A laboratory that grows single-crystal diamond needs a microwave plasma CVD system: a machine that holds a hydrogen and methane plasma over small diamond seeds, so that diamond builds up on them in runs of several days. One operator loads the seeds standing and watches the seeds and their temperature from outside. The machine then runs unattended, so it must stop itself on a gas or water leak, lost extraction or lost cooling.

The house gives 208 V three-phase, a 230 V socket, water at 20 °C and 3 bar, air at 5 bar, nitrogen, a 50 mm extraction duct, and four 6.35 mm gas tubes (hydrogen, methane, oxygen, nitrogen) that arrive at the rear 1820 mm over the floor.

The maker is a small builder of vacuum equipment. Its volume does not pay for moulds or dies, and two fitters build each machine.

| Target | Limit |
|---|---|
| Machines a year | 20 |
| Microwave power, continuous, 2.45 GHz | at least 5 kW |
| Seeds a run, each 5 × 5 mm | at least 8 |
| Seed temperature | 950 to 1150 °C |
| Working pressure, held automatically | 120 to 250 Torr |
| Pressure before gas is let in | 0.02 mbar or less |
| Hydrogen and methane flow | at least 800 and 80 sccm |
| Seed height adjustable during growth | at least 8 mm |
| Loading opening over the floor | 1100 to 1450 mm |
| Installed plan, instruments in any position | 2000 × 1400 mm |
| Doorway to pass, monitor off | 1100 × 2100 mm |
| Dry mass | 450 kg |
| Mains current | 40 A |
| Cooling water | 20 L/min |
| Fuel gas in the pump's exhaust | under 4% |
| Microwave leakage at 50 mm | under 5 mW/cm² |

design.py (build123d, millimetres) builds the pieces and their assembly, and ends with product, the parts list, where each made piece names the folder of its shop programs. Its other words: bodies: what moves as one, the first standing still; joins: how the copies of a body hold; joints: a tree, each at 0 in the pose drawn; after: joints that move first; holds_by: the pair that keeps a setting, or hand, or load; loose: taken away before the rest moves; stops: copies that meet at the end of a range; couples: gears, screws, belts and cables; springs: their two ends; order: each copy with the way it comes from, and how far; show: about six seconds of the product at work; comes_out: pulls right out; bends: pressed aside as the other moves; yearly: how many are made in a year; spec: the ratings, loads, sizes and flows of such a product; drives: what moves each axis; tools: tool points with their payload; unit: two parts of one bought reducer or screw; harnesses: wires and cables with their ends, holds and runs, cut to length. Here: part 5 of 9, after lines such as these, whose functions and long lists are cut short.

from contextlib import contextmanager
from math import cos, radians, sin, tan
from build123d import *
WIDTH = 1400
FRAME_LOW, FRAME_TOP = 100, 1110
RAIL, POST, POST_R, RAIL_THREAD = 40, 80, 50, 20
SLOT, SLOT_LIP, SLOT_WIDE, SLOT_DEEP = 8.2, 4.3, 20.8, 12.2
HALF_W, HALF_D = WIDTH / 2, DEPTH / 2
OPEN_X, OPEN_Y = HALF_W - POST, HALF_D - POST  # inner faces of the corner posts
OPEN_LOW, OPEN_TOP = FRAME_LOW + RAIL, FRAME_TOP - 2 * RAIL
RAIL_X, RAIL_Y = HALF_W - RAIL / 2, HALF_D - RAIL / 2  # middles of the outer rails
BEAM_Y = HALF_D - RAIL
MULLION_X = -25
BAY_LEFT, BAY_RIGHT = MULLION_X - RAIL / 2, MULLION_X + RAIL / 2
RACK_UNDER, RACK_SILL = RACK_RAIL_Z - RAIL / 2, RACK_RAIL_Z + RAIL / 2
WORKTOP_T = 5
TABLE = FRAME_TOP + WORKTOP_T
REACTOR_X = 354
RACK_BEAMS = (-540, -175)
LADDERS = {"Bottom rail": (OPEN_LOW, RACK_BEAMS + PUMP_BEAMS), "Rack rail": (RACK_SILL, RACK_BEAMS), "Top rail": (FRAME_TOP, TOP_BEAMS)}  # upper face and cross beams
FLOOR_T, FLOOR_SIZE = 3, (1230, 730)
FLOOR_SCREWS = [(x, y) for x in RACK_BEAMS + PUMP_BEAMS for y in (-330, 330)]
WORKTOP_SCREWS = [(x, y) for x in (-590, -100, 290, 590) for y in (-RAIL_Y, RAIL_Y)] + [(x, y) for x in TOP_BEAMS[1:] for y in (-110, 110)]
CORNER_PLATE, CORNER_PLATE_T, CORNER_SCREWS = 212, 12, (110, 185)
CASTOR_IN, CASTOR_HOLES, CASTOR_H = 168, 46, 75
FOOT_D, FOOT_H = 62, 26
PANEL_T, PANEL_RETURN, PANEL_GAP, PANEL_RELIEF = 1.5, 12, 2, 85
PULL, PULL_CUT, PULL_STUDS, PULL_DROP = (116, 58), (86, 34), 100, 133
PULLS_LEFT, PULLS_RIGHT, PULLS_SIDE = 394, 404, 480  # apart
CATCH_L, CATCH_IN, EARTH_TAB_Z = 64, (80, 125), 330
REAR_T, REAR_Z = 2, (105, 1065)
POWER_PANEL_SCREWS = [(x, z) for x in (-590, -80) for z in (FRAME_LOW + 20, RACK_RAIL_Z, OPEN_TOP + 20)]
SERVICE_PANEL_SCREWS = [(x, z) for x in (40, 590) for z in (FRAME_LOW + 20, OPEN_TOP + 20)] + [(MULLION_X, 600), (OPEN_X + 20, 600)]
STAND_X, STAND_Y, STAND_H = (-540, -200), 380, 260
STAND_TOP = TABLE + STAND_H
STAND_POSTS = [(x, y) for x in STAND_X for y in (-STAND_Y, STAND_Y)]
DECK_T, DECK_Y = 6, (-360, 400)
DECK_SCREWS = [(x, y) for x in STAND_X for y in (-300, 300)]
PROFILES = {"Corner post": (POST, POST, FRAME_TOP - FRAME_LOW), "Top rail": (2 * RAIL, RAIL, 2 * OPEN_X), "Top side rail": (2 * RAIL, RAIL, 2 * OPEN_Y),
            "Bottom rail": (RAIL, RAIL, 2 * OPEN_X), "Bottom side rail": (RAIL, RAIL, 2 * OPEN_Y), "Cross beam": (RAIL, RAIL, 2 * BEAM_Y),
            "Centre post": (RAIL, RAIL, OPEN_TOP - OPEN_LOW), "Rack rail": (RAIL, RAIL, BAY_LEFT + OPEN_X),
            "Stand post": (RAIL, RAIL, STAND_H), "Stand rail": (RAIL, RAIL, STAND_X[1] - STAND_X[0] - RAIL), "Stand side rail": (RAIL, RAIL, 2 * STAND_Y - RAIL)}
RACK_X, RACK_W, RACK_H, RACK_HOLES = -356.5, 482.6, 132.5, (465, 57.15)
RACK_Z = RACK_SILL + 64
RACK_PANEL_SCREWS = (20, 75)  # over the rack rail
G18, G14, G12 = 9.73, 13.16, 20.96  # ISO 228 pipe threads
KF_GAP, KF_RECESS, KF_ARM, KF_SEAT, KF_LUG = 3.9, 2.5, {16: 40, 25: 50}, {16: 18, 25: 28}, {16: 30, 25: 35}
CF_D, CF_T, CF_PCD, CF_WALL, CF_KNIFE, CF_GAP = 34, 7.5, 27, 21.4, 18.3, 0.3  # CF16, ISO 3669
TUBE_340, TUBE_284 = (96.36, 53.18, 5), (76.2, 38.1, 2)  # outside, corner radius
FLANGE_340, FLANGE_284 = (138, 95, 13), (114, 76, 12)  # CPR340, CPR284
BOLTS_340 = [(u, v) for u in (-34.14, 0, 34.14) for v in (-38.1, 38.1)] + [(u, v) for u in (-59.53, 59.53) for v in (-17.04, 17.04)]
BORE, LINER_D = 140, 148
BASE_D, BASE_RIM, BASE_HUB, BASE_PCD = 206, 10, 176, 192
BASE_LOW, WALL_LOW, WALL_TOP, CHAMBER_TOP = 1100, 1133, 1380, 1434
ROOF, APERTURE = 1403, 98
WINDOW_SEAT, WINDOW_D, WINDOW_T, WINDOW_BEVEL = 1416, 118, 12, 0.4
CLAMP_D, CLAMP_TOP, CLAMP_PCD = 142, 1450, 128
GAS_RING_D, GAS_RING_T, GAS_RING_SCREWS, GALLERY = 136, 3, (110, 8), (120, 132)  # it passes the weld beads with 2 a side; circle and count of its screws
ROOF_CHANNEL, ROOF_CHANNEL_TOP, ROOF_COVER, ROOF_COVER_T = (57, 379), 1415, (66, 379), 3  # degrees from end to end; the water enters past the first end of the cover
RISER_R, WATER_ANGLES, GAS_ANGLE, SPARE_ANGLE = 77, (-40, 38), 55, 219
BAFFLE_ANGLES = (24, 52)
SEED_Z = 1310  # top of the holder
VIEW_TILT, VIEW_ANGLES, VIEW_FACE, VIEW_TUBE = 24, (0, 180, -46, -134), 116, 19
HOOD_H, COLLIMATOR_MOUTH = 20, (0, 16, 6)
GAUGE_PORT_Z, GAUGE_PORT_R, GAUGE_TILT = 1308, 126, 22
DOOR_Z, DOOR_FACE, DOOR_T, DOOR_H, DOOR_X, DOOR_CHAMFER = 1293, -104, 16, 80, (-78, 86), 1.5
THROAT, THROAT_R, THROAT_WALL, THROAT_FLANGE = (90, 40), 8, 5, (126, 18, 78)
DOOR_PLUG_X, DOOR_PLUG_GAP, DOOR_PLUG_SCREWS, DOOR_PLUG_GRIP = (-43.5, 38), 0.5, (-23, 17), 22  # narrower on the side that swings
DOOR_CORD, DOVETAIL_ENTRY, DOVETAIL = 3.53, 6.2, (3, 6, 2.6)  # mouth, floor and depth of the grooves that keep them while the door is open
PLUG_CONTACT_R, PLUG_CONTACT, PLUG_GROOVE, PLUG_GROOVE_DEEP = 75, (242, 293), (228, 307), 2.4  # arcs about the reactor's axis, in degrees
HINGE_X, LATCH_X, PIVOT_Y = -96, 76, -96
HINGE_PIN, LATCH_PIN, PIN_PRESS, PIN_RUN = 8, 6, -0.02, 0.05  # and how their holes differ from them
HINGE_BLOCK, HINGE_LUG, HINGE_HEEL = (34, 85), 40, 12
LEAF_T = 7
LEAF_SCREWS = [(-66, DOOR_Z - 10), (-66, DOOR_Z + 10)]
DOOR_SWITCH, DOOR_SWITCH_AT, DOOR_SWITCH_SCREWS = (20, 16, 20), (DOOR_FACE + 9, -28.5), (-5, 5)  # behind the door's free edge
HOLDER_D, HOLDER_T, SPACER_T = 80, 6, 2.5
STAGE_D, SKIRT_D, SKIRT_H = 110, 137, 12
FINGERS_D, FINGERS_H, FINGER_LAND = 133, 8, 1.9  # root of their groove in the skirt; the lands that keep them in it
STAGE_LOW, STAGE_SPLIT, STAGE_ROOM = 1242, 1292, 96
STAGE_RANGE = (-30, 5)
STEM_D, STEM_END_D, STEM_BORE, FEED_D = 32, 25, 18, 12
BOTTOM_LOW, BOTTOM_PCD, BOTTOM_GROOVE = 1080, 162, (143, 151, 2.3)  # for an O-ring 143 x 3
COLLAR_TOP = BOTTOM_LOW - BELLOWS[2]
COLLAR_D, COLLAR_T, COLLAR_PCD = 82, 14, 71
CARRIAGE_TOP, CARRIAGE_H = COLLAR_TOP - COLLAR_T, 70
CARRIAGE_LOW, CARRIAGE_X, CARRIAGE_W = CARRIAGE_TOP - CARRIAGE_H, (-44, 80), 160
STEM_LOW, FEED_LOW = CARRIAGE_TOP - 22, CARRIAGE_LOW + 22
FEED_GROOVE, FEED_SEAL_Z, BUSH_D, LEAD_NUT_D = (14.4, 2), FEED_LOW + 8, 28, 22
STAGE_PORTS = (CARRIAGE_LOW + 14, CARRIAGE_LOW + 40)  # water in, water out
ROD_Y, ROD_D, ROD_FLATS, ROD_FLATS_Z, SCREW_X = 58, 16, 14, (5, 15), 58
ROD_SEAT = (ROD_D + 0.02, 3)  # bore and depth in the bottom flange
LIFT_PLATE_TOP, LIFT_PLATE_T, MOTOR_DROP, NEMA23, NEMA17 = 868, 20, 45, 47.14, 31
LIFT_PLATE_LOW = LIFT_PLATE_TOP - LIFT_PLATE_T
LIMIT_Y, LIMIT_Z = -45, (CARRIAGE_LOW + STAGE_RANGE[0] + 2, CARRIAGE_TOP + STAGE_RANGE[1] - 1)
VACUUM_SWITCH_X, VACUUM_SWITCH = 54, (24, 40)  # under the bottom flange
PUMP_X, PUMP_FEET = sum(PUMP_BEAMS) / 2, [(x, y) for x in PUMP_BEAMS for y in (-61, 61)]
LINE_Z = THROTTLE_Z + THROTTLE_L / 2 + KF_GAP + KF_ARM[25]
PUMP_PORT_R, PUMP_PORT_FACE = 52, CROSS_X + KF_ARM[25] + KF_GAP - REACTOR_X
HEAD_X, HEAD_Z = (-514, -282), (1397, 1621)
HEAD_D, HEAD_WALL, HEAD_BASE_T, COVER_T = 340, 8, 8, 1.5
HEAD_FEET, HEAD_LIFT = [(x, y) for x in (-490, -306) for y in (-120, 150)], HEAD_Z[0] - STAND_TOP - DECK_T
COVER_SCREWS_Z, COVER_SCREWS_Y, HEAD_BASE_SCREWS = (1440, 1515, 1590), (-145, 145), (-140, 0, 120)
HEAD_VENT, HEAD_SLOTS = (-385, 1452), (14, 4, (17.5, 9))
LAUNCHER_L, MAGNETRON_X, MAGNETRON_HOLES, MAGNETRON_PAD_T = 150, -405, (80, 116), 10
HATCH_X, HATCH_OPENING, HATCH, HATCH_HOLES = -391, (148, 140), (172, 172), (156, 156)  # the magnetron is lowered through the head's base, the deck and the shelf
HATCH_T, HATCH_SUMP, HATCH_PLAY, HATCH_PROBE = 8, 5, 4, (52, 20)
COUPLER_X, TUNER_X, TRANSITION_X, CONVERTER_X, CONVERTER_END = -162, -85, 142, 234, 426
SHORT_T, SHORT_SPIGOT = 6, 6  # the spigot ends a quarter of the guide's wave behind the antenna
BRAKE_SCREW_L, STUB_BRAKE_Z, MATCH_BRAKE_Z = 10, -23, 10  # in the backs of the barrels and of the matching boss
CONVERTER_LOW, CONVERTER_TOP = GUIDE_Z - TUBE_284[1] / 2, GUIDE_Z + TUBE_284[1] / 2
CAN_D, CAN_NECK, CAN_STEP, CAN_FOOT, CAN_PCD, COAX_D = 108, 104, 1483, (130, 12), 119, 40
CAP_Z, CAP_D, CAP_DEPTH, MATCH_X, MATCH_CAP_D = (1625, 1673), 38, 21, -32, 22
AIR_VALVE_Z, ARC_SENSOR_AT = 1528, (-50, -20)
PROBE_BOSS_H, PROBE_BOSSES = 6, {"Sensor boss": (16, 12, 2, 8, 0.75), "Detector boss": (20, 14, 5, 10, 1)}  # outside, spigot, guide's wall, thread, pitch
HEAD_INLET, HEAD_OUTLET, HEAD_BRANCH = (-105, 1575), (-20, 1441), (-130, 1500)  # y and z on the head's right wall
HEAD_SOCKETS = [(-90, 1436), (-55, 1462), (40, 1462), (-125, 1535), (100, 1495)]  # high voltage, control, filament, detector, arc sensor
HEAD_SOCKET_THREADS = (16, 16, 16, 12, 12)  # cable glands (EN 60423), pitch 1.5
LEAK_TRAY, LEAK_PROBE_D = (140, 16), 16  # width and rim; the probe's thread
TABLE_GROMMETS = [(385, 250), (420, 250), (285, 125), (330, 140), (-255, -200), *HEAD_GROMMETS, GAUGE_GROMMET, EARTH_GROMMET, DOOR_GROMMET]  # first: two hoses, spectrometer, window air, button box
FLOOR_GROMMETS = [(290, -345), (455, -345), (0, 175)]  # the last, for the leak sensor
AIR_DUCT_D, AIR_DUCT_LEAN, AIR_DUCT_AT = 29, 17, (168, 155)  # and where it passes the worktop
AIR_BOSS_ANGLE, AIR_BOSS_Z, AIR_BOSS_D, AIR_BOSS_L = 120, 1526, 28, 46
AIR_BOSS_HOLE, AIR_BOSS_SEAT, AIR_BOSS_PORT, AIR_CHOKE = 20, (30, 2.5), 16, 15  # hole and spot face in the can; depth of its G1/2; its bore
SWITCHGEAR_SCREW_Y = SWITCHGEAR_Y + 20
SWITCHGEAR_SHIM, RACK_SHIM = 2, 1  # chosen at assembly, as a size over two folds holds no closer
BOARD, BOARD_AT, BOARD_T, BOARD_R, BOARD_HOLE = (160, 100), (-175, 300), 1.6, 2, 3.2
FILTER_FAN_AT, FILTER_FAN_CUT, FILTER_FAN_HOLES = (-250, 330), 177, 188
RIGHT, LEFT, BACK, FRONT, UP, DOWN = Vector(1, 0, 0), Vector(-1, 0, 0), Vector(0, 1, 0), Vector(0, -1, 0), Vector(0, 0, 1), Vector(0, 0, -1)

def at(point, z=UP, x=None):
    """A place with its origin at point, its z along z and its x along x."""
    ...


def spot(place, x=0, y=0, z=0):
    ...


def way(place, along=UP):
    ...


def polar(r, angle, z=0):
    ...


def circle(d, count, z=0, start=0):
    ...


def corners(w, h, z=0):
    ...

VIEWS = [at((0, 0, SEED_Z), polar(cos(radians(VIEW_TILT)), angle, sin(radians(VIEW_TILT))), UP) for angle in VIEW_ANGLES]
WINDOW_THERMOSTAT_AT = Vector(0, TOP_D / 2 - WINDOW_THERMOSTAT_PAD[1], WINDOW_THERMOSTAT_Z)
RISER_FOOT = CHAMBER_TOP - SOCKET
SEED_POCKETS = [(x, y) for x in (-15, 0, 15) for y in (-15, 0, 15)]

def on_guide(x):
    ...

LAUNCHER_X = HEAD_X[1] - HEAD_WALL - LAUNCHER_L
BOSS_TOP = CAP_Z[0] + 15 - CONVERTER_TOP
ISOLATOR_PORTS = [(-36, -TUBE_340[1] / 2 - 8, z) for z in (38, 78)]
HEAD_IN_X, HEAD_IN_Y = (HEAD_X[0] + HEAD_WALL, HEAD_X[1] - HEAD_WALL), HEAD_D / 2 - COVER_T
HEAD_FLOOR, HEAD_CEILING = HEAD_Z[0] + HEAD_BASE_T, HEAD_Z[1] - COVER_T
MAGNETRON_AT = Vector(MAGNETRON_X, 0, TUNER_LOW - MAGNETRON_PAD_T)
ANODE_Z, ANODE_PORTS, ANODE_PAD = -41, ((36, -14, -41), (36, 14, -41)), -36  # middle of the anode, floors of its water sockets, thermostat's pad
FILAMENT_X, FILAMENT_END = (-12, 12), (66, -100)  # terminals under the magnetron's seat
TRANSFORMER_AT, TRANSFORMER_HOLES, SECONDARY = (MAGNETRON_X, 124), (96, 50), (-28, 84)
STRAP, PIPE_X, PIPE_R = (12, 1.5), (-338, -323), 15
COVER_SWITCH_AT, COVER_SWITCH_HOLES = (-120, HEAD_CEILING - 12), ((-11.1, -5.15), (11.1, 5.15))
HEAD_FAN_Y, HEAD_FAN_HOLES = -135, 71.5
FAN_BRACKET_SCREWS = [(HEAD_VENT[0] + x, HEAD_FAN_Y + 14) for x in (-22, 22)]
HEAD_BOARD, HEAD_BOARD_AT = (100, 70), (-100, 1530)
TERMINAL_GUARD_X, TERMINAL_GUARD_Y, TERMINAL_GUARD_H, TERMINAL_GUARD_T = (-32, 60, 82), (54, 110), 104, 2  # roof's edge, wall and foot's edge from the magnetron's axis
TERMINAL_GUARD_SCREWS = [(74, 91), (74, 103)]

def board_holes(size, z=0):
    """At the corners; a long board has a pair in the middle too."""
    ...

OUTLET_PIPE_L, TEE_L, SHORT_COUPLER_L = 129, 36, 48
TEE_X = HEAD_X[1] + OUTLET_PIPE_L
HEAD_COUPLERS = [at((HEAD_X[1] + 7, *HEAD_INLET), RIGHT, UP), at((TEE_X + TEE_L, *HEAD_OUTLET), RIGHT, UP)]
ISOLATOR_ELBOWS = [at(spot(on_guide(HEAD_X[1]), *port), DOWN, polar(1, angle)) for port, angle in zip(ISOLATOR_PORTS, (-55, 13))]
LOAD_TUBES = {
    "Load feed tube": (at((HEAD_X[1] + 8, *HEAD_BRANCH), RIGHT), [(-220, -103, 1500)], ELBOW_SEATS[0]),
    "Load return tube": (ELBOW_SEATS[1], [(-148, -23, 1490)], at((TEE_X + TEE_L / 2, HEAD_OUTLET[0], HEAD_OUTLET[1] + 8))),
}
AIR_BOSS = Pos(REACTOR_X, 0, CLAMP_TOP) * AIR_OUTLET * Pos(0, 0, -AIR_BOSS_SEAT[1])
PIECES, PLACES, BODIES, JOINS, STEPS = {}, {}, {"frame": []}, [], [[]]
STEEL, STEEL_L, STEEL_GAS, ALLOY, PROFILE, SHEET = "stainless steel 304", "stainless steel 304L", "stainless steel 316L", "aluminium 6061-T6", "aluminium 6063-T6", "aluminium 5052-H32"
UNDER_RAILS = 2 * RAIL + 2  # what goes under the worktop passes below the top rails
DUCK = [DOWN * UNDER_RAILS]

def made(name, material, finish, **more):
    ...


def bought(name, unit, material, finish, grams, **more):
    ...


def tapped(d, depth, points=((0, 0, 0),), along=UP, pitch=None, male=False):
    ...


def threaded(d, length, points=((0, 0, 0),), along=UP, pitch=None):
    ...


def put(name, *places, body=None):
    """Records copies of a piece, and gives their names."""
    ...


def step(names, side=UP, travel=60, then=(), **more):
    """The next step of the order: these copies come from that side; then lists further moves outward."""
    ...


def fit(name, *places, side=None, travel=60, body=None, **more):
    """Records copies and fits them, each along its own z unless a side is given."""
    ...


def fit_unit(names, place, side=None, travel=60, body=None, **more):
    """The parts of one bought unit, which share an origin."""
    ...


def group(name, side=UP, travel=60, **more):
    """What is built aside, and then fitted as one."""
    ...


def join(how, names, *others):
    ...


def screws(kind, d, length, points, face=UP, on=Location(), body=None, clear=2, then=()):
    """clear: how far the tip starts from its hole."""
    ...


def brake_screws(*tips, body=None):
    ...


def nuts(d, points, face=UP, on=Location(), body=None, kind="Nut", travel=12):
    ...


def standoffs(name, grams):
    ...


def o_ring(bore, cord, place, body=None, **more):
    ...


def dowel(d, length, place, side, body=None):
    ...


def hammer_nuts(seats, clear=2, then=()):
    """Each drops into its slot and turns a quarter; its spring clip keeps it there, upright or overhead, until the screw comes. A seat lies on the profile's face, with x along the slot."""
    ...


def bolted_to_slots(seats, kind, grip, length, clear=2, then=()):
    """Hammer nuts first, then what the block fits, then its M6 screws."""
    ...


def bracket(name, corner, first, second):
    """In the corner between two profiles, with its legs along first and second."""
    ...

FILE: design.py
def slid_in(name, place):
    """A screw stands in each tapped end. The heads slide into the rails' slots from the right, and are tightened through the key holes."""
    with group(f"{name.lower()} {len(PLACES.get(name, ())) + 1}", RIGHT, OPEN_X + RAIL - place.position.X):
        fit(made(name, PROFILE, "aluminium"), place)
        screws("Button", 8, 20, [(0, 0, -SLOT_LIP)], DOWN, place)
        screws("Button", 8, 20, [(0, 0, PROFILES[name][2] + SLOT_LIP)], UP, place)


def ladder(name):
    top, beams = LADDERS[name]
    fit(made(name, PROFILE, "aluminium"), *[at((-OPEN_X, y, top - PROFILES[name][0] / 2), RIGHT, UP) for y in (-RAIL_Y, RAIL_Y)])
    for x in beams:
        slid_in("Cross beam", at((x, -BEAM_Y, top - RAIL / 2), BACK))


def assemble_frame():
    r = RAIL / 2
    outer = [Location((sx * HALF_W, sy * HALF_D, FRAME_LOW), angle) for sx, sy, angle in ((1, 1, 0), (-1, 1, 90), (-1, -1, 180), (1, -1, 270))]
    ladder("Bottom rail")
    for y in (-RAIL_Y, RAIL_Y):
        slid_in("Centre post", at((MULLION_X, y, OPEN_LOW)))
    with group("top ladder", LEFT, HALF_W):
        ladder("Top rail")
    with group("rack ladder", LEFT):
        ladder("Rack rail")
    for corner in outer:
        fit(made("Corner post", PROFILE, "aluminium", threads=tapped(12, 45, [(-r, r, 0), (r, -r, 0)])), corner * Pos(-RAIL, -RAIL), side=RIGHT * (corner.position.X / HALF_W))
    for y, over_rack in ((-RAIL_Y, "Angle bracket"), (RAIL_Y, "Gusset")):  # the corner plates join the bottom rails to the posts
        bracket(over_rack, (-OPEN_X, y, OPEN_TOP), RIGHT, DOWN)
        for x, z, inward in ((OPEN_X, OPEN_TOP, LEFT), (-OPEN_X, RACK_UNDER, RIGHT), (BAY_LEFT, RACK_UNDER, LEFT)):
            bracket("Gusset", (x, y, z), inward, DOWN)
    for out in (LEFT, RIGHT):
        x = out.X * RAIL_X
        fit(made("Bottom side rail", PROFILE, "aluminium"), at((x, -OPEN_Y, FRAME_LOW + r), BACK), side=out)
        fit(made("Top side rail", PROFILE, "aluminium"), at((x, -OPEN_Y, FRAME_TOP - RAIL), BACK, UP), side=out)
        for y, inward in ((-OPEN_Y, BACK), (OPEN_Y, FRONT)):
            bracket("Gusset", (x, y, OPEN_TOP), inward, DOWN)

    foot, castor = "levelling foot M12 x 90, rubber base 62, 500 kg", "low swivel castor, plate 62 x 62, 50 x 33 nylon, 150 kg"
    bought("Foot stud", foot, "steel", "zinc steel", 140, threads=threaded(12, 89, [(0, 0, FOOT_H + 8)]))
    bought("Foot pad", foot, "rubber NBR", "black rubber", 65)
    bought("Castor fork", castor, "steel", "zinc steel", 330)
    bought("Castor wheel", castor, "PA6", "black plastic", 70)
    for corner in outer:
        under = corner * Pos(0, 0, -CORNER_PLATE_T)
        seats = [corner * seat for s in CORNER_SCREWS for seat in (at((-s, -r, 0), DOWN, RIGHT), at((-r, -s, 0), DOWN, BACK))]
        with bolted_to_slots(seats, "Cap", CORNER_PLATE_T, 20):
            fit(made("Corner plate", ALLOY, "aluminium"), under, side=DOWN)
        inner, outward = sorted((spot(under, -60, -r), spot(under, -r, -60)), key=lambda p: abs(p.Y))
        screws("Cap", 12, 35, [inner], DOWN)
        swivel = at(spot(under, -CASTOR_IN, -CASTOR_IN), UP, BACK)
        fit_unit(["Castor fork", "Castor wheel"], swivel, DOWN)
        for hole in corners(CASTOR_HOLES, CASTOR_HOLES, -4):
            screws("Button", 6, 12, [hole], DOWN, swivel, then=[way(swivel, BACK) * hole.Y])
        with group(f"foot {len(PLACES['Corner plate'])}", DOWN):
            fit_unit(["Foot stud", "Foot pad"], Pos(outward.X, outward.Y))
            nuts(12, [outward + DOWN * 6], kind="Thin nut", travel=60)

    with bolted_to_slots([at((x, y, OPEN_LOW), UP, BACK) for x, y in FLOOR_SCREWS], "Button", FLOOR_T, 12):
        hammer_nuts([at((x, y, OPEN_LOW), UP, BACK) for x, y in PUMP_FEET + [(x, SWITCHGEAR_SCREW_Y) for x in RACK_BEAMS]])
        fit(made("Floor plate", SHEET, "aluminium"), Pos(0, 0, OPEN_LOW), path=[[0, 0, 60], [WIDTH, 0, 0]])
    with bolted_to_slots([at((x, y, FRAME_TOP), UP, RIGHT if abs(y) == RAIL_Y else BACK) for x, y in WORKTOP_SCREWS], "Countersunk", WORKTOP_T, 16):
        fit(made("Worktop", STEEL, "stainless"), Pos(0, 0, FRAME_TOP))
    join("snap", fit(bought("Entry grommet", "oblong rubber grommet 130 x 70, 5 mm panel", "rubber EPDM", "black rubber", 30), Pos(0, 0, FRAME_TOP)), "Worktop-1")
    join("snap", fit(bought("Table grommet", "rubber grommet 25 x 19, 5 mm panel", "rubber EPDM", "black rubber", 4), *[Pos(x, y, FRAME_TOP) for x, y in TABLE_GROMMETS]), "Worktop-1")
    join("snap", fit(bought("Air duct grommet", "rubber grommet 44 x 38, 5 mm panel", "rubber EPDM", "black rubber", 7), Pos(*AIR_DUCT_AT, FRAME_TOP)), "Worktop-1")
    join("snap", fit(bought("Floor grommet", "rubber grommet 25 x 19, 3 mm panel", "rubber EPDM", "black rubber", 3), *[Pos(x, y, OPEN_LOW) for x, y in FLOOR_GROMMETS]), "Floor plate-1")


def assemble_stand():
    r, left = RAIL / 2, STAND_X[0]
    posts = [at((x, y, TABLE), UP, LEFT if x == left else RIGHT) for x, y in STAND_POSTS]
    fit(made("Stand post", PROFILE, "aluminium"), *posts)
    screws("Button", 8, 20, [(x, y, FRAME_TOP) for x, y in STAND_POSTS], DOWN, clear=UNDER_RAILS)
    fit(made("Stand rail", PROFILE, "aluminium"), *[at((left + r, y, STAND_TOP - r), RIGHT) for y in (-STAND_Y, STAND_Y)], side=UP)
    for post in posts:
        screws("Cap", 8, 40, [(r - 14, 0, STAND_H - r)], RIGHT, post)
    fit(made("Stand side rail", PROFILE, "aluminium"), *[at((x, r - STAND_Y, STAND_TOP - r), BACK) for x in STAND_X], side=UP)
    for x in STAND_X:
        bracket("Gusset", (x, r - STAND_Y, STAND_TOP - RAIL), BACK, DOWN)
        bracket("Gusset", (x, STAND_Y - r, STAND_TOP - RAIL), FRONT, DOWN)
    with bolted_to_slots([at((x, y, STAND_TOP), UP, BACK) for x, y in DECK_SCREWS], "Countersunk", DECK_T, 16):
        fit(made("Deck", ALLOY, "aluminium"), Pos(0, 0, STAND_TOP))

# body, piece, middle of its sill, the way it comes off, width and top of its opening, pulls apart
LIFT_OFF = [("left panel", "Left panel", ((BAY_LEFT - OPEN_X) / 2, -HALF_D, OPEN_LOW), FRONT, BAY_LEFT + OPEN_X, RACK_UNDER, PULLS_LEFT),
            ("right panel", "Right panel", ((BAY_RIGHT + OPEN_X) / 2, -HALF_D, OPEN_LOW), FRONT, OPEN_X - BAY_RIGHT, OPEN_TOP, PULLS_RIGHT),
            ("left side panel", "Side panel", (-HALF_W, 0, OPEN_LOW), LEFT, 2 * OPEN_Y, OPEN_TOP, PULLS_SIDE),
            ("right side panel", "Side panel", (HALF_W, 0, OPEN_LOW), RIGHT, 2 * OPEN_Y, OPEN_TOP, PULLS_SIDE)]


def assemble_fixed_panels():
    face = at((0, -HALF_D, RACK_SILL), FRONT)
    seats = [at((x, -RAIL_Y, RACK_SILL + z), inward, UP) for x, inward in ((-OPEN_X, RIGHT), (BAY_LEFT, LEFT)) for z in RACK_PANEL_SCREWS]
    with bolted_to_slots(seats[:2], "Button", PANEL_T, 12, 110), bolted_to_slots(seats[2:], "Button", PANEL_T + RACK_SHIM, 12, 110):
        with group("rack panel", FRONT):
            fit(made("Rack panel", "stainless steel 430", "stainless"), face)
            join("press", nuts(6, corners(*RACK_HOLES, -PANEL_T), DOWN, face * Pos(RACK_X, RACK_Z - RACK_SILL), kind="Clinch nut"), "Rack panel-1")
        fit(made("Rack shim", STEEL, "stainless"), at((BAY_LEFT, -RAIL_Y, RACK_SILL), LEFT, UP), side=FRONT)
    for name, points, clinched in (("Power panel", POWER_PANEL_SCREWS, corners(FILTER_FAN_HOLES, FILTER_FAN_HOLES)), ("Service panel", SERVICE_PANEL_SCREWS, [])):
        with bolted_to_slots([at((x, HALF_D, z), BACK, UP if x in (MULLION_X, OPEN_X + 20) else RIGHT) for x, z in points], "Button", REAR_T, 12), group(name.lower(), BACK):
            panel = fit(made(name, "stainless steel 430", "stainless"), at((0, HALF_D, 0), FRONT))
            join("press", nuts(4, clinched, UP, on_rear(FILTER_FAN_AT, FRONT), kind="Clinch nut"), *panel)


def panel_face(sill, out):
    return at(sill, out, UP.cross(out))


def earth_tab(sill, out):
    return panel_face(sill, out) * at((0, EARTH_TAB_Z - OPEN_LOW, -PANEL_T), DOWN, LEFT)


def assemble_panel_catches():
    """Of each panel's four, the one nearest the foot of the front centre post is a guard switch."""
    bought("Magnetic catch", f"magnetic catch for profile 40, slot 8, {CATCH_L} long, 2 kg", "PA6 and magnet", "black plastic", 42)
    bought("Panel switch", f"guard switch with magnetic latch for profile 40, slot 8, {CATCH_L} long, 2 kg, 24 V", "PA6 and magnet", "black plastic", 48)
    for _, _, sill, out, opening, top, _ in LIFT_OFF:
        catches = [panel_face(sill, out) * at((s * opening / 2, y, -RAIL / 2), LEFT * s, UP) for s in (-1, 1) for y in (CATCH_IN[0], top - OPEN_LOW - CATCH_IN[1])]
        catches.sort(key=lambda catch: (catch.position - (MULLION_X, -HALF_D, OPEN_LOW)).length)
        with bolted_to_slots([catch * Rot(0, 0, 90) for catch in catches], "Cap", 5, 16, 25):
            fit("Panel switch", catches[0], travel=25)
            fit("Magnetic catch", *catches[1:], travel=25)


def assemble_lift_off_panels():
    bought("Flush pull", "flush pull 116 x 58, two M4 studs, stainless under blue film", STEEL, "#3d6580 paint", 95, inside="stainless",
           threads=threaded(4, 8, [(-PULL_STUDS / 2, 0), (PULL_STUDS / 2, 0)], DOWN))
    bought("Earth tab", "weld tab 6.3 x 0.8 for earthing", STEEL, "stainless", 1)
    for body, name, sill, out, _, top, pulls in LIFT_OFF:
        face, height = panel_face(sill, out), top - OPEN_LOW
        with group(body, out, 80):
            panel = fit(made(name, "stainless steel 430", "stainless"), face, body=body)
            join("weld", fit("Earth tab", earth_tab(sill, out), body=body), *panel)
            for x in (-pulls / 2, pulls / 2):
                fit("Flush pull", face * Pos(x, height - PULL_DROP), body=body)
                nuts(4, [(x + s * PULL_STUDS / 2, height - PULL_DROP, -PANEL_T) for s in (-1, 1)], DOWN, face, body)


REACTOR = Pos(REACTOR_X, 0)


def on_axis(z, x=0, y=0):
    return Pos(REACTOR_X + x, y, z)


@contextmanager
def kf_joint(size, flange, face, then=(), mates=()):
    """A centring ring on the face, then what the block fits, then the clamp, which grips flange and its mate. Gives the mate's face, which looks back."""
    middle, lug = face * Pos(0, 0, KF_GAP / 2), KF_LUG[size]
    unit = f"KF{size} seal carrier with O-ring {KF_SEAT[size]} x 5, FKM"
    fit_unit([bought(f"KF{size} centring ring", unit, STEEL, "stainless", {16: 2.5, 25: 7.6}[size]), bought(f"KF{size} seal", unit, "rubber FKM", "black rubber", 0.15 * size)], middle, travel=10, then=then)
    yield face * Pos(0, 0, KF_GAP) * Rot(180, 0, 0)
    unit = f"KF{size} clamp, two hinged halves with a captive wing screw"
    half = fit(bought(f"KF{size} clamp", unit, "aluminium", "aluminium", size + 1, threads=tapped(5, 8, [(lug, 1, 0)], BACK)), middle, side=way(middle, BACK), travel=24, then=then)
    jaw = fit(bought(f"KF{size} clamp jaw", unit, "aluminium", "aluminium", size + 13, threads=threaded(5, 19, [(lug, -9, 0)], BACK)), middle, side=way(middle, FRONT), travel=30, then=then)
    join("clamp", half + jaw, flange, *mates)


def assemble_chamber():
    with group("chamber", UP, 60):
        base = fit(made("Base flange", STEEL_L, "stainless"), REACTOR)
        liner = join("weld", fit(made("Chamber liner", STEEL_L, "stainless"), REACTOR), *base)
        join("weld", fit(made("Jacket baffle", STEEL_L, "stainless"), *[REACTOR * Location(polar(LINER_D / 2, a, WALL_LOW + 22.5), a) for a in BAFFLE_ANGLES], travel=240), *liner)
        jacket = join("weld", fit(made("Water jacket", STEEL_L, "chrome"), REACTOR, travel=260), *base)
        join("weld", fit(made("View port", STEEL_L, "stainless"), *[REACTOR * view for view in VIEWS]), *liner, *jacket)
        join("weld", fit(made("Gauge port", STEEL_L, "stainless"), REACTOR * at((-GAUGE_PORT_R, 0, GAUGE_PORT_Z), LEFT, UP)), *liner, *jacket)
        join("weld", fit(made("Door throat", STEEL_L, "stainless"), on_axis(DOOR_Z), side=FRONT), *liner, *jacket)
        with group("chamber roof"):
            top = join("weld", fit(made("Top flange", STEEL_L, "chrome"), REACTOR), *liner, *jacket)
            join("weld", fit(made("Roof channel cover", STEEL_L, "stainless"), on_axis(WALL_TOP - 2) * Rot(0, 0, ROOF_COVER[0]), side=DOWN), *top)
        for name, angle in zip(("Return riser", "Feed riser", "Gas inlet tube", "Spare inlet tube"), (*WATER_ANGLES, GAS_ANGLE, SPARE_ANGLE)):
            join("weld", fit(made(name, STEEL_GAS, "stainless"), REACTOR * Pos(polar(RISER_R, angle, RISER_FOOT))), *top)
        fit(made("Gas ring", "copper OFHC", "copper"), on_axis(ROOF - GAS_RING_T), side=DOWN, travel=320)
        vented = bought("Vented screw", "vented countersunk screw M3 x 8 for vacuum, silver-plated", STEEL, "stainless", 0.5, threads=threaded(3, 6, [(0, 0, -8)]))
        fit(vented, *[REACTOR * at(p, DOWN) for p in circle(*GAS_RING_SCREWS, ROOF - GAS_RING_T)], travel=10)
    screws("Cap", 6, 16, circle(BASE_PCD, 6, TABLE + BASE_RIM), UP, REACTOR)


def assemble_stage():
    stage, rods = "stage", [(0, -ROD_Y), (0, ROD_Y)]
    with group("stage unit", DOWN, 300):
        with group("bottom flange"):
            flange = fit(made("Bottom flange", STEEL_L, "stainless", threads=tapped(8, 13, [(*p, ROD_SEAT[1]) for p in rods])), on_axis(BOTTOM_LOW))
            join("weld", fit(made("Stage bellows", STEEL_GAS, "stainless"), on_axis(COLLAR_TOP), side=DOWN), *flange)
            fit(made("Bellows collar", STEEL_L, "stainless"), on_axis(CARRIAGE_TOP), side=DOWN, body=stage)
            elbow = fit(bought("Pump elbow", "butt-weld tube elbow 28 x 2, R 42, with tangents", STEEL_L, "stainless", 135), on_axis(BASE_LOW + 4, -PUMP_PORT_R), path=[[0, 0, -26], [-120, 0, 0]])
            join("weld", elbow, *flange, *fit(made("Pump port flange", STEEL_L, "stainless"), REACTOR * at((PUMP_PORT_FACE, 0, LINE_Z), LEFT)))
        o_ring(25, 2, on_axis(COLLAR_TOP - 0.75), stage, path=[[0, 0, 110]])
        o_ring(143, 3, on_axis(BASE_LOW - 1.15))
        with group("cooled stage", UP, 170):
            body = fit(made("Stage body", STEEL_GAS, "stainless"), on_axis(STAGE_LOW), body=stage)
            stem = made("Stage stem", STEEL_GAS, "stainless", threads=threaded(STEM_END_D, 8, [(0, 0, -COLLAR_T)], DOWN, 1.5))
            join("weld", fit(stem, on_axis(COLLAR_TOP), side=DOWN, body=stage), *body)
            with group("feed tube", UP, 360):
                baffle = join("weld", fit(made("Stage baffle", STEEL_GAS, "stainless"), on_axis(STAGE_SPLIT - 2), body=stage), *body)
                join("weld", fit(made("Feed tube", STEEL_GAS, "stainless"), on_axis(FEED_LOW + 1), side=DOWN, body=stage), *baffle)
            cap = join("braze", fit(made("Stage cap", "copper OFHC", "copper"), on_axis(STAGE_SPLIT), body=stage), *body, *baffle)
            fingers = bought("Contact fingers", "contact finger ring, split, for a groove 133 x 8, 142 across when free", "beryllium copper", "copper", 9, flexible=True)
            join("snap", fit(fingers, on_axis(STAGE_LOW + (SKIRT_H - FINGERS_H) / 2), body=stage), *body)
        fit(bought("Stem nut", "slotted lock nut KM5, M25 x 1.5", STEEL, "stainless", 25, threads=tapped(STEM_END_D, 7, pitch=1.5)), REACTOR * at((0, 0, CARRIAGE_TOP), DOWN), body=stage)
    screws("Cap", 6, 30, circle(BOTTOM_PCD, 8, BOTTOM_LOW, 22.5), DOWN, REACTOR, clear=62)
    switch = bought("Vacuum switch", "vacuum switch G1/8 with FKM face seal, closed under 600 mbar, 24 V", STEEL_GAS, "stainless", 75, threads=threaded(G18, 7, along=DOWN))
    fit(switch, REACTOR * at((VACUUM_SWITCH_X, 0, BOTTOM_LOW), DOWN, FRONT))

    length = BOTTOM_LOW + ROD_SEAT[1] - LIFT_PLATE_TOP + 2
    guides = fit(made("Guide rod", "hardened shaft steel", "chrome", threads=threaded(8, 11, [(0, 0, length)])), *[on_axis(LIFT_PLATE_TOP - 2, *p) for p in rods], side=DOWN, travel=80)
    bought("Stop collar", "clamping shaft collar 16 x 30 x 11, slit", "steel", "blackened steel", 38, threads=tapped(4, 8, [(11.5, 0.75, 5.5)], BACK))
    screw_set = "lead screw Tr12 x 2, 100 long, machined end, with bronze flange nut"

    def stop_collars(z):
        for guide, rod, angle in zip(guides, rods, (0, 180)):
            collar = on_axis(z, *rod) * Rot(0, 0, angle)
            join("clamp", fit("Stop collar", collar, side=DOWN, travel=160), guide)
            screws("Cap", 4, 14, [(11.5, -5, 5.5)], FRONT, collar)

    stop_collars(CARRIAGE_TOP + STAGE_RANGE[1])
    with group("carriage", DOWN, 140):
        fit(made("Lift carriage", STEEL, "stainless"), on_axis(CARRIAGE_LOW), body=stage)
        bush = bought("Ball bush", "linear ball bush 16 x 28 x 70, long, 1230 N", "steel", "steel", 130)
        fit(bush, *[on_axis(CARRIAGE_LOW, *p) for p in rods], travel=80, body=stage)
        brake_screws(*[on_axis(CARRIAGE_LOW + CARRIAGE_H / 2) * at(out * (ROD_Y + BUSH_D / 2), out) for out in (FRONT, BACK)], body=stage)
        fit(bought("Lead nut", screw_set, "bronze CuSn12", "bronze", 115), on_axis(CARRIAGE_LOW, SCREW_X), side=DOWN, body=stage)
        screws("Cap", 4, 16, circle(32, 4, -6, 45), DOWN, on_axis(CARRIAGE_LOW, SCREW_X), stage)
        fit(push_in_fitting(), *[REACTOR * at((CARRIAGE_X[0], 0, z), LEFT) for z in STAGE_PORTS], body=stage)
        o_ring(FEED_D, 1.5, on_axis(FEED_SEAL_Z), stage, path=[[0, 0, 60]])
        o_ring(19, 2, on_axis(STEM_LOW - 0.75), stage, path=[[0, 0, 40]])
    for hole in circle(COLLAR_PCD, 4, COLLAR_TOP, 45):
        screws("Cap", 4, 20, [hole], UP, REACTOR, stage, 6, [BACK * 3 * hole.Y, *DUCK])
    stop_collars(CARRIAGE_LOW + STAGE_RANGE[0] - 11)

    top, rotor = on_axis(LIFT_PLATE_TOP, SCREW_X), "lift screw"
    motor = on_axis(LIFT_PLATE_LOW - MOTOR_DROP, SCREW_X)
    with group("lift drive", DOWN, 110):
        fit(made("Lift plate", ALLOY, "aluminium"), on_axis(LIFT_PLATE_LOW))
        PIECES["Bearing inner ring"] = PIECES["Bearing outer ring"] = {"bought": "BEARING 608"}
        for z in (-14, -7):
            step(put("Bearing outer ring", top * Pos(0, 0, z)) + put("Bearing inner ring", top * Pos(0, 0, z), body=rotor))
        fit(made("Bearing cap", STEEL, "stainless"), top)
        screws("Cap", 3, 10, circle(32, 4, 4), UP, top)
        fit(bought("Lead screw", screw_set, "steel", "steel", 95, threads=threaded(8, 11, [(0, 0, -14)], DOWN)), top, body=rotor)
        nuts(8, [(0, 0, -14)], DOWN, top, rotor, "Lock nut", 30)
        threads = tapped(4, 8, [(4.5, 0, 5), (4.5, 0, 25)], RIGHT)
        fit(bought("Lift coupling", "set-screw bellows coupling 25 x 30, bores 8 and 6.35, 2 N m", "aluminium", "aluminium", 30, threads=threads), motor * Pos(0, 0, 8), side=DOWN, body=rotor)
        fit(standoffs("Motor spacer", 21), *[motor * at(p, DOWN) for p in corners(NEMA23, NEMA23, MOTOR_DROP)])
        unit = "NEMA stepper motor 23, 56 x 56, shaft 8, 1.2 N m, 24 V 2.8 A"
        shaft = put(bought("Lift motor shaft", unit, "steel", "steel", 16), motor, body=rotor)
        step(put(bought("Lift motor", unit, "steel and aluminium", "black paint", 685), motor) + shaft, DOWN)
        bought("Coupling screw", "set screw M4 x 8, flat point, with locking patch", STEEL, "stainless", 0.5, threads=threaded(4, 8, along=DOWN))
        fit("Coupling screw", *[motor * at((flat + 8, 0, z), RIGHT) for flat, z in ((3.5, 13), (2.7, 33))], travel=14, body=rotor)
        screws("Cap", 5, 14, corners(NEMA23, NEMA23, -5), DOWN, motor, clear=45)
    screws("Cap", 8, 30, [(*p, LIFT_PLATE_LOW) for p in rods], DOWN, REACTOR)
    edge = REACTOR * at((CARRIAGE_X[1] + 10, LIMIT_Y, LIFT_PLATE_LOW), RIGHT)
    fit(made("Limit bracket", STEEL, "stainless"), edge)
    screws("Cap", 4, 10, [(x, LIFT_PLATE_T / 2, 4) for x in (-9, 9)], UP, edge)
    sensor = bought("Limit sensor", "inductive sensor M8, flush, 2 mm on all metals, PNP 24 V, plug M8", "brass", "nickel", 18, threads=threaded(8, 13, along=DOWN, pitch=1))
    fit(sensor, *[edge * Pos(0, z - LIFT_PLATE_LOW, 4) for z in LIMIT_Z])

    seat = SEED_Z - HOLDER_T
    spacer = join("rests", fit(made("Holder spacer", "molybdenum", "steel"), on_axis(seat - SPACER_T), travel=350, body=stage), *cap)
    holder = join("rests", fit(made("Seed holder", "molybdenum", "steel"), on_axis(seat), travel=350, body=stage), *spacer)
    seed = bought("Diamond seed", "diamond seed plate 5 x 5 x 0.8", "diamond", "clear", 0.07, prop=True)
    join("rests", fit(seed, *[on_axis(SEED_Z - 1, *p) for p in SEED_POCKETS], travel=350, body=stage), *holder)


def assemble_ports():
    fit(made("Window seat ring", "PTFE", "white plastic"), on_axis(WINDOW_SEAT), travel=240)
    o_ring(102, 3.53, on_axis(WINDOW_SEAT - 0.85), path=[[0, 0, 240]])
    fit(made("Quartz window", "quartz glass", "clear"), on_axis(WINDOW_SEAT + 0.5), travel=240)
    fit(made("Window cushion", "PTFE", "white plastic"), on_axis(WINDOW_SEAT + 0.5 + WINDOW_T), travel=240)
    fit(made("Window clamp", STEEL_L, "stainless"), on_axis(CHAMBER_TOP), travel=240)
    screws("Cap", 5, 20, circle(CLAMP_PCD, 8, CLAMP_TOP - 6, 22.5), UP, REACTOR)
    thermostat = bought("Window thermostat", "disc thermostat with M4 stud, opens at 70 C, 24 V", "brass and PPS", "black plastic", 9, threads=threaded(4, 6, along=DOWN))
    fit(thermostat, REACTOR * at(WINDOW_THERMOSTAT_AT, BACK))

    toward = Vector(0, -cos(radians(GAUGE_TILT)), sin(radians(GAUGE_TILT)))
    with kf_joint(25, "Gauge port-1", REACTOR * at((-GAUGE_PORT_R, 0, GAUGE_PORT_Z), LEFT, BACK)) as face:
        fit(bought("Gauge reducer", "conical reducer KF25 to KF16, 40 long", STEEL, "stainless", 55), face, side=LEFT)
    with kf_joint(16, "Gauge reducer-1", at(spot(face, z=-40), LEFT, UP)) as face:
        elbow = at(face.position, RIGHT, toward)
        fit(bought("KF16 elbow", "KF16 elbow of tube 20 x 2, legs 40", STEEL, "stainless", 75), elbow, side=LEFT)
    with kf_joint(16, "KF16 elbow-1", at(spot(elbow, KF_ARM[16], 0, -KF_ARM[16]), toward, RIGHT)) as face:
        fit(bought("Pirani gauge", "vacuum gauge KF16, Pirani, round head 42, 24 V 1 W", STEEL, "stainless", 160), at(face.position, -toward, DOWN), side=toward)

    unit = "vacuum viewport CF16, view 12, quartz, with microwave screen"
    for angle, view in zip(VIEW_ANGLES, VIEWS):
        face = REACTOR * view * Pos(0, 0, VIEW_FACE + CF_GAP)
        fit(bought("Copper gasket", "CF copper gasket CF16", "copper OFHC", "copper", 2.7), face * Pos(0, 0, -CF_GAP / 2))
        fit_unit([bought("Viewport", unit, STEEL, "chrome", 56), bought("Viewport pane", unit, "quartz glass", "clear", 0.9)], face * Rot(180, 0, 0), way(face))
        screws("Cap", 4, 14, circle(CF_PCD, 6, CF_T, 30), UP, face)
        if angle in (0, 180):
            fit(made("Viewport hood", ALLOY, "black anodised"), face)
            screws("Set", 3, 4, [(CF_D / 2 + 4, 0, 4)], RIGHT, face)
    collimator = bought("Collimator", "right-angle fibre collimator M12 x 1, SMA 905", "aluminium and quartz", "black anodised", 9, threads=threaded(12, 6, along=DOWN, pitch=1))
    fit(collimator, PLACES["Viewport hood"][1] * Pos(0, 0, HOOD_H), travel=10)


def assemble_door():
    face, front = REACTOR * at((0, DOOR_FACE, DOOR_Z), FRONT), DOOR_FACE - DOOR_T
    for gasket in (bought("Door seal", "O-ring 101 x 3.53, FKM", "rubber FKM", "black rubber", 5),
                   bought("Door screen gasket", "spiral screening gasket 85 x 3.53, wound from strip 0.05", "stainless spring steel 301", "stainless", 1.2, flexible=True)):
        join("snap", fit(gasket, face * Pos(0, 0, -DOVETAIL[2] / 2)), "Door throat-1")  # squeezed through the dovetail's mouth
    fit(bought("Swing bolt", "eye bolt DIN 444 LB M6 x 50, threaded up to the eye, stainless", STEEL, "stainless", 15, threads=threaded(6, 39, [(0, -11, 0)], FRONT)), on_axis(DOOR_Z, LATCH_X, PIVOT_Y), side=FRONT, body="swing bolt")
    join("press", dowel(LATCH_PIN, 24, on_axis(DOOR_Z - 12, LATCH_X, PIVOT_Y), DOWN), "Door throat-1")
    with group("door", FRONT):
        fit(made("Door", STEEL_L, "stainless"), on_axis(DOOR_Z, 0, DOOR_FACE), body="door")
        fit(made("Hinge block", ALLOY, "aluminium"), on_axis(DOOR_Z, HINGE_X, PIVOT_Y), side=FRONT, body="door")
        screws("Cap", 5, 14, [(x, front - LEAF_T, z) for x, z in LEAF_SCREWS], FRONT, REACTOR, "door")
        plug = fit(made("Door plug", ALLOY, "aluminium"), on_axis(DOOR_Z), side=BACK, body="door")
        contact = bought("Plug contact", "canted-coil microwave contact 3.53 x 67, wire 0.2, silver-plated, for sliding", "stainless spring steel 301", "stainless", 0.4, flexible=True)
        for out in (UP, DOWN):
            place = on_axis(DOOR_Z + out.Z * ((THROAT[1] - PLUG_GROOVE_DEEP - DOOR_PLUG_GAP) / 2 + 0.1))
            join("snap", fit(contact, place, side=out, travel=10, body="door"), *plug)
        vented = bought("Plug screw", "vented cap screw M5 x 30 for vacuum, silver-plated", STEEL, "stainless", 5.5, threads=threaded(5, 22, [(0, 0, -30)]))
        fit(vented, *[REACTOR * at((x, DOOR_FACE + DOOR_PLUG_GRIP, DOOR_Z), BACK) for x in DOOR_PLUG_SCREWS], body="door")
    join("press", dowel(HINGE_PIN, 90, on_axis(DOOR_Z + HINGE_BLOCK[1] / 2 - 90, HINGE_X, PIVOT_Y), DOWN), "Door throat-1")
    fit(made("Door knob", "stainless steel 303", "stainless"), REACTOR * at((LATCH_X, front, DOOR_Z), FRONT), body="door knob")
    beside = REACTOR * at((THROAT_FLANGE[0] / 2, DOOR_SWITCH_AT[0], DOOR_Z + DOOR_SWITCH_AT[1]), RIGHT, DOWN)
    fit(bought("Door switch", "inductive safety door switch 20 x 16 x 20, flush, on at 1.6 mm and off at 3 on all metals, two channels, 24 V", "PBT", "black plastic", 18), beside, travel=30)
    screws("Button", 3, 25, [(x, 0, DOOR_SWITCH[2]) for x in DOOR_SWITCH_SCREWS], UP, beside)


def push_in_fitting():
    return bought("Push in fitting", "push-in fitting G1/4, 10 mm tube, straight, for water, 10 bar", "brass", "nickel", 29, threads=threaded(G14, 9, along=DOWN))


def leak_sensor(underside, t):
    unit = "water leak sensor M16 x 1 with face seal, two-wire, opens when wet, 24 V"
    fit(bought("Leak sensor", unit, "PP and stainless steel", "blue plastic", 6, threads=threaded(LEAK_PROBE_D, 16, along=DOWN, pitch=1)), underside * Pos(0, 0, t))
    fit("Guard nut", underside * at((0, 0, 0), DOWN))


def board_on_standoffs(name, size, place):
    fit(standoffs("Board standoff", 2), *[place * Pos(p) for p in board_holes(size)], travel=10)
    fit(made(name, "FR4", "green plastic"), place * Pos(0, 0, 10), travel=10)
    screws("Button", 3, 8, board_holes(size, 10 + BOARD_T), UP, place)


def brazed_flanges(tube, *ends, name="Large guide flange"):
    for x, side in ends:
        join("braze", fit(made(name, ALLOY, "aluminium"), on_guide(x - FLANGE_340[2] * (side is RIGHT)), side=side), *tube)


def brazed_boss(name, place, tube):
    _, _, wall, thread, pitch = PROBE_BOSSES[name]
    join("braze", fit(made(name, ALLOY, "aluminium", threads=tapped(thread, PROBE_BOSS_H + wall, [(0, 0, -wall)], pitch=pitch)), place), *tube)


def assemble_converter():
    top = Pos(REACTOR_X, 0, CONVERTER_TOP)
    with group("mode converter", UP, 220):
        tube = fit(made("Converter tube", PROFILE, "aluminium"), on_guide(CONVERTER_X))
        for name, place, side in (("Small guide flange", on_guide(CONVERTER_X), LEFT), ("Converter short", on_guide(CONVERTER_END - SHORT_T), RIGHT), ("Converter can", on_axis(CLAMP_TOP), DOWN)):
            join("braze", fit(made(name, ALLOY, "aluminium"), place, side=side), *tube)
        for out in (FRONT, BACK):
            join("braze", fit(made("Converter rib", PROFILE, "aluminium"), Pos(out * (TUBE_284[0] / 2 + 1.5)) * on_guide(CONVERTER_X + FLANGE_284[2] + 2), side=out), *tube)
        join("braze", fit(made("Antenna boss", ALLOY, "aluminium", threads=threaded(24, 15, [(0, 0, BOSS_TOP)], DOWN, 1.5)), top), *tube)
        join("braze", fit(made("Matching boss", ALLOY, "aluminium", threads=threaded(16, 15, [(0, 0, BOSS_TOP)], DOWN, 1) + tapped(8, 20, [(0, 0, -2)])), top * Pos(MATCH_X, 0)), *tube)
        brazed_boss("Sensor boss", top * Pos(*ARC_SENSOR_AT), tube)
        join("braze", fit(made("Air outlet boss", ALLOY, "aluminium", threads=tapped(G12, AIR_BOSS_PORT - 3, [(0, 0, AIR_BOSS_L)], DOWN)), AIR_BOSS), "Converter can-1")
    for hole in circle(CAN_PCD, 8, CLAMP_TOP + CAN_FOOT[1]):
        screws("Cap", 4, 20, [hole], UP, REACTOR, then=[UP.cross(hole).normalized() * 25])
    fit(made("Antenna", "copper", "copper"), top * Pos(0, 0, BOSS_TOP), travel=170)
    fit(made("Antenna cap", STEEL, "chrome", threads=tapped(24, 16, pitch=1.5)), on_axis(CAP_Z[0]))
    fit(made("Matching screw", "brass C360", "brass", threads=threaded(8, 66, along=DOWN)), top * Pos(MATCH_X, 0, BOSS_TOP + 6), travel=100)
    brake_screws(top * at((MATCH_X, 4, MATCH_BRAKE_Z), BACK))
    fit(made("Matching cap", STEEL, "chrome", threads=tapped(16, 16, pitch=1)), on_axis(CAP_Z[0], MATCH_X))
    fit(bought("Arc sensor", "optical arc sensor M8 x 0.75, 24 V", STEEL, "stainless", 15, threads=threaded(8, 8, along=DOWN, pitch=0.75)), top * Pos(*ARC_SENSOR_AT, PROBE_BOSS_H))
    unit, port = "mini ball valve G1/8 with sealant on its thread, push-in 6, long lever, 10 bar", REACTOR * at((CAN_D / 2, 0, AIR_VALVE_Z), RIGHT, FRONT)
    step(put(bought("Window air valve", unit, "brass", "chrome", 60, threads=threaded(G18, 5, along=DOWN)), port)
         + put(bought("Window air lever", unit, "PA6", "black plastic", 8), port, body="air lever"), RIGHT)

def assemble_head():
    spacer = bought("Head spacer", "hexagon levelling standoff 22 x 15, M6 male to female", "steel", "blackened steel", 49, threads=threaded(6, HEAD_BASE_T, [(0, 0, HEAD_LIFT)]) + tapped(6, 11))
    with group("head base"):
        fit(made("Head base", ALLOY, "aluminium"), Pos(0, 0, HEAD_Z[0]))
        fit(spacer, *[Pos(x, y, STAND_TOP + DECK_T) for x, y in HEAD_FEET], side=DOWN, travel=20)
    screws("Cap", 6, 16, [(x, y, STAND_TOP) for x, y in HEAD_FEET], DOWN, clear=60)
    fit(made("Head guide wall", ALLOY, "aluminium"), on_guide(HEAD_IN_X[1]))
    screws("Cap", 4, 16, [(HEAD_X[1], y, HEAD_Z[0] + HEAD_BASE_T / 2) for y in HEAD_BASE_SCREWS], RIGHT)
    pad, terminals, studs = Pos(MAGNETRON_AT), [(x, *FILAMENT_END) for x in FILAMENT_X], [(x, *SECONDARY) for x in FILAMENT_X]
    with group("launcher", LEFT, 200):
        tube = fit(made("Launcher tube", PROFILE, "aluminium"), on_guide(LAUNCHER_X))
        brazed_flanges(tube, (HEAD_IN_X[1], RIGHT))
        join("braze", fit(made("Launcher short", ALLOY, "aluminium"), on_guide(LAUNCHER_X - SHORT_T), side=LEFT) + fit(made("Magnetron pad", ALLOY, "aluminium"), pad, side=DOWN), *tube)
    pipes = []
    for pipe, fitting in (("Anode return pipe", "Wall union-1"), ("Anode feed pipe", "Wall adapter-1")):
        pipes += join("crimp", fit(made(pipe, "copper", "copper"), pad, side=FRONT, travel=200), "Magnetron-1", fitting)
    length = COUPLER_X - HEAD_X[1]
    threads = tapped(6, FLANGE_340[2], [(u, v, z) for u, v in BOLTS_340 for z in (0, length - FLANGE_340[2])]) + tapped(G18, 7, ISOLATOR_PORTS, BACK)
    fit(bought("Isolator", "waveguide isolator WR340, 6 kW, circulator with water load", "aluminium", "aluminium", 4500, threads=threads), on_guide(HEAD_X[1]))
    screws("Cap", 6, 30, BOLTS_340, DOWN, on_guide(HEAD_IN_X[1] - FLANGE_340[2]))
    # As it is changed: through the hatch, with the guide's flanges shut and the pipes drawn back into the wall's holes
    with group("magnetron", DOWN, 245, then=[RIGHT * 330], aside={pipe: [18, 0, 0] for pipe in pipes}):
        threads = tapped(4, 9, terminals, FRONT) + tapped(4, 7.5, [(ANODE_PAD, 0, ANODE_Z)], RIGHT)
        magnetron = fit(bought("Magnetron", "magnetron 2450 MHz, 6 kW continuous, water-cooled, 7.2 kV 1.15 A", "copper and steel", "zinc steel", 4300, threads=threads), pad)
        thermostat = bought("Anode thermostat", "disc thermostat with M4 stud, opens at 70 C, 24 V", "brass and PPS", "black plastic", 9, threads=threaded(4, 6, along=DOWN))
        fit(thermostat, pad * at((ANODE_PAD, 0, ANODE_Z), LEFT))
    screws("Cap", 5, 14, corners(*MAGNETRON_HOLES, -4), DOWN, pad, clear=200)
    fit(made("Filament strap", "copper", "copper"), *[pad * Pos(p) for p in terminals], side=BACK)
    screws("Button", 4, 8, [Vector(p) + BACK * STRAP[1] for p in terminals], BACK, pad)
    hatch = Pos(HATCH_X, 0, HEAD_Z[0] - HATCH_T)
    with group("head hatch", DOWN, 80, then=[RIGHT * 330]):
        fit(made("Head hatch", ALLOY, "aluminium"), hatch)
        leak_sensor(hatch * Pos(*HATCH_PROBE), HATCH_T - HATCH_SUMP)
    screws("Cap", 4, 16, corners(*HATCH_HOLES), UP, Pos(HATCH_X, 0, HEAD_FLOOR))

    foot = Pos(*TRANSFORMER_AT, HEAD_FLOOR)
    unit = "filament transformer 208 V to 5 V 33 A, 165 W, insulated for 10 kV"
    fit(bought("Filament transformer", unit, "steel and copper", "dark grey paint", 2200, threads=tapped(4, 9, studs, DOWN)), foot, side=BACK, travel=100)
    screws("Button", 4, 8, corners(*TRANSFORMER_HOLES, 2), UP, foot)
    screws("Button", 4, 8, [Vector(p) + UP * STRAP[1] for p in studs], UP, foot)
    fit(made("Terminal guard", "PC V0", "clear"), Pos(MAGNETRON_X, 0, HEAD_FLOOR), travel=4, then=[BACK * 140])
    screws("Button", 4, 8, TERMINAL_GUARD_SCREWS, UP, Pos(MAGNETRON_X, 0, HEAD_FLOOR + TERMINAL_GUARD_T))
    hub = at((HEAD_VENT[0], HEAD_FAN_Y, HEAD_VENT[1]), FRONT)
    with group("head fan", FRONT):
        fit(made("Fan bracket", SHEET, "aluminium"), Pos(HEAD_VENT[0], HEAD_FAN_Y, HEAD_FLOOR))
        join("press", nuts(4, corners(HEAD_FAN_HOLES, HEAD_FAN_HOLES, -2), DOWN, hub, kind="Clinch nut"), "Fan bracket-1")
        fit(bought("Head fan", "axial fan 80 x 80 x 25, 24 V 3 W, 64 m3/h", "PBT", "black plastic", 80), hub)
        screws("Cap", 4, 30, corners(HEAD_FAN_HOLES, HEAD_FAN_HOLES, 25), UP, hub)
    screws("Button", 4, 8, [(x, y, HEAD_FLOOR + 2) for x, y in FAN_BRACKET_SCREWS])
    with group("head end wall", LEFT):
        fit(made("Head end wall", ALLOY, "aluminium"), on_guide(HEAD_X[0]))
        board_on_standoffs("Head board", HEAD_BOARD, at((HEAD_IN_X[0], *HEAD_BOARD_AT), RIGHT))
        seat = at((HEAD_IN_X[0], *COVER_SWITCH_AT), RIGHT)
        fit(bought("Cover switch", "microswitch 28 x 16 x 10, pin plunger, closed while pressed, 24 V", "PBT", "black plastic", 6), seat)
        screws("Button", 3, 16, [(*p, 10) for p in COVER_SWITCH_HOLES], UP, seat)
    screws("Cap", 4, 16, [(HEAD_X[0], y, HEAD_Z[0] + HEAD_BASE_T / 2) for y in HEAD_BASE_SCREWS], LEFT)

    def on_wall(*points):
        return [at((HEAD_X[1], *p), RIGHT) for p in points]

    for name, socket, thread in zip(("High voltage gland", "Head gland", "Head gland", "Detector gland", "Sensor gland"), HEAD_SOCKETS, HEAD_SOCKET_THREADS):
        grips, grams = {12: ("3 to 6.5", 15), 16: ("5 to 9", 28)}[thread]
        fit(bought(name, f"brass cable gland M{thread} x 1.5, cable {grips} mm", "brass", "nickel", grams, threads=threaded(thread, 10, along=DOWN, pitch=1.5)), *on_wall(socket), travel=15)
    fit(bought("Wall adapter", "bulkhead adapter M20 x 1.5, G1/4 female to compression 10", "brass", "brass", 45,
               threads=threaded(20, 8, along=DOWN, pitch=1.5) + tapped(G14, 10, [(0, 0, 7)], DOWN)), *on_wall(HEAD_INLET), travel=55)
    fit(bought("Wall union", "bulkhead union M16 x 1.5, compression 10 to push-in 8", "brass", "brass", 35, threads=threaded(16, 8, along=DOWN, pitch=1.5)), *on_wall(HEAD_BRANCH), travel=30)
    fit(bought("Outlet pipe", "blind pipe nipple G1/4, 147 long", STEEL, "stainless", 220, threads=threaded(G14, 9, [(0, 0, -9), (0, 0, OUTLET_PIPE_L)])), at((HEAD_X[1], *HEAD_OUTLET), RIGHT))
    fit(bought("Outlet tee", "tee G1/4 female, branch push-in 8", "brass", "bronze", 60, threads=tapped(G14, 10, [(0, 0, 0), (0, 0, TEE_L - 10)])), at((TEE_X, *HEAD_OUTLET), RIGHT))
    fit(bought("Head coupler", "water quick coupler G1/4 male, hose 8", "brass", "brass", 85, threads=threaded(G14, 9, along=DOWN)), *HEAD_COUPLERS)
    fit(bought("Isolator elbow", "long push-in elbow G1/8, 8 mm tube, swivelling", "brass", "brass", 35, threads=threaded(G18, 6, along=DOWN)), *ISOLATOR_ELBOWS, travel=10)
    for name, ends in zip(LOAD_TUBES, (("Wall union-1", "Isolator elbow-1"), ("Isolator elbow-2", "Outlet tee-1"))):
        join("press", fit(bought(name, "PU tube 8 x 5, cut for the " + name.lower()[:-5], "TPU rubber", "#7a6a4c rubber", 5, tube=8), Location(), in_place="threaded"), *ends)
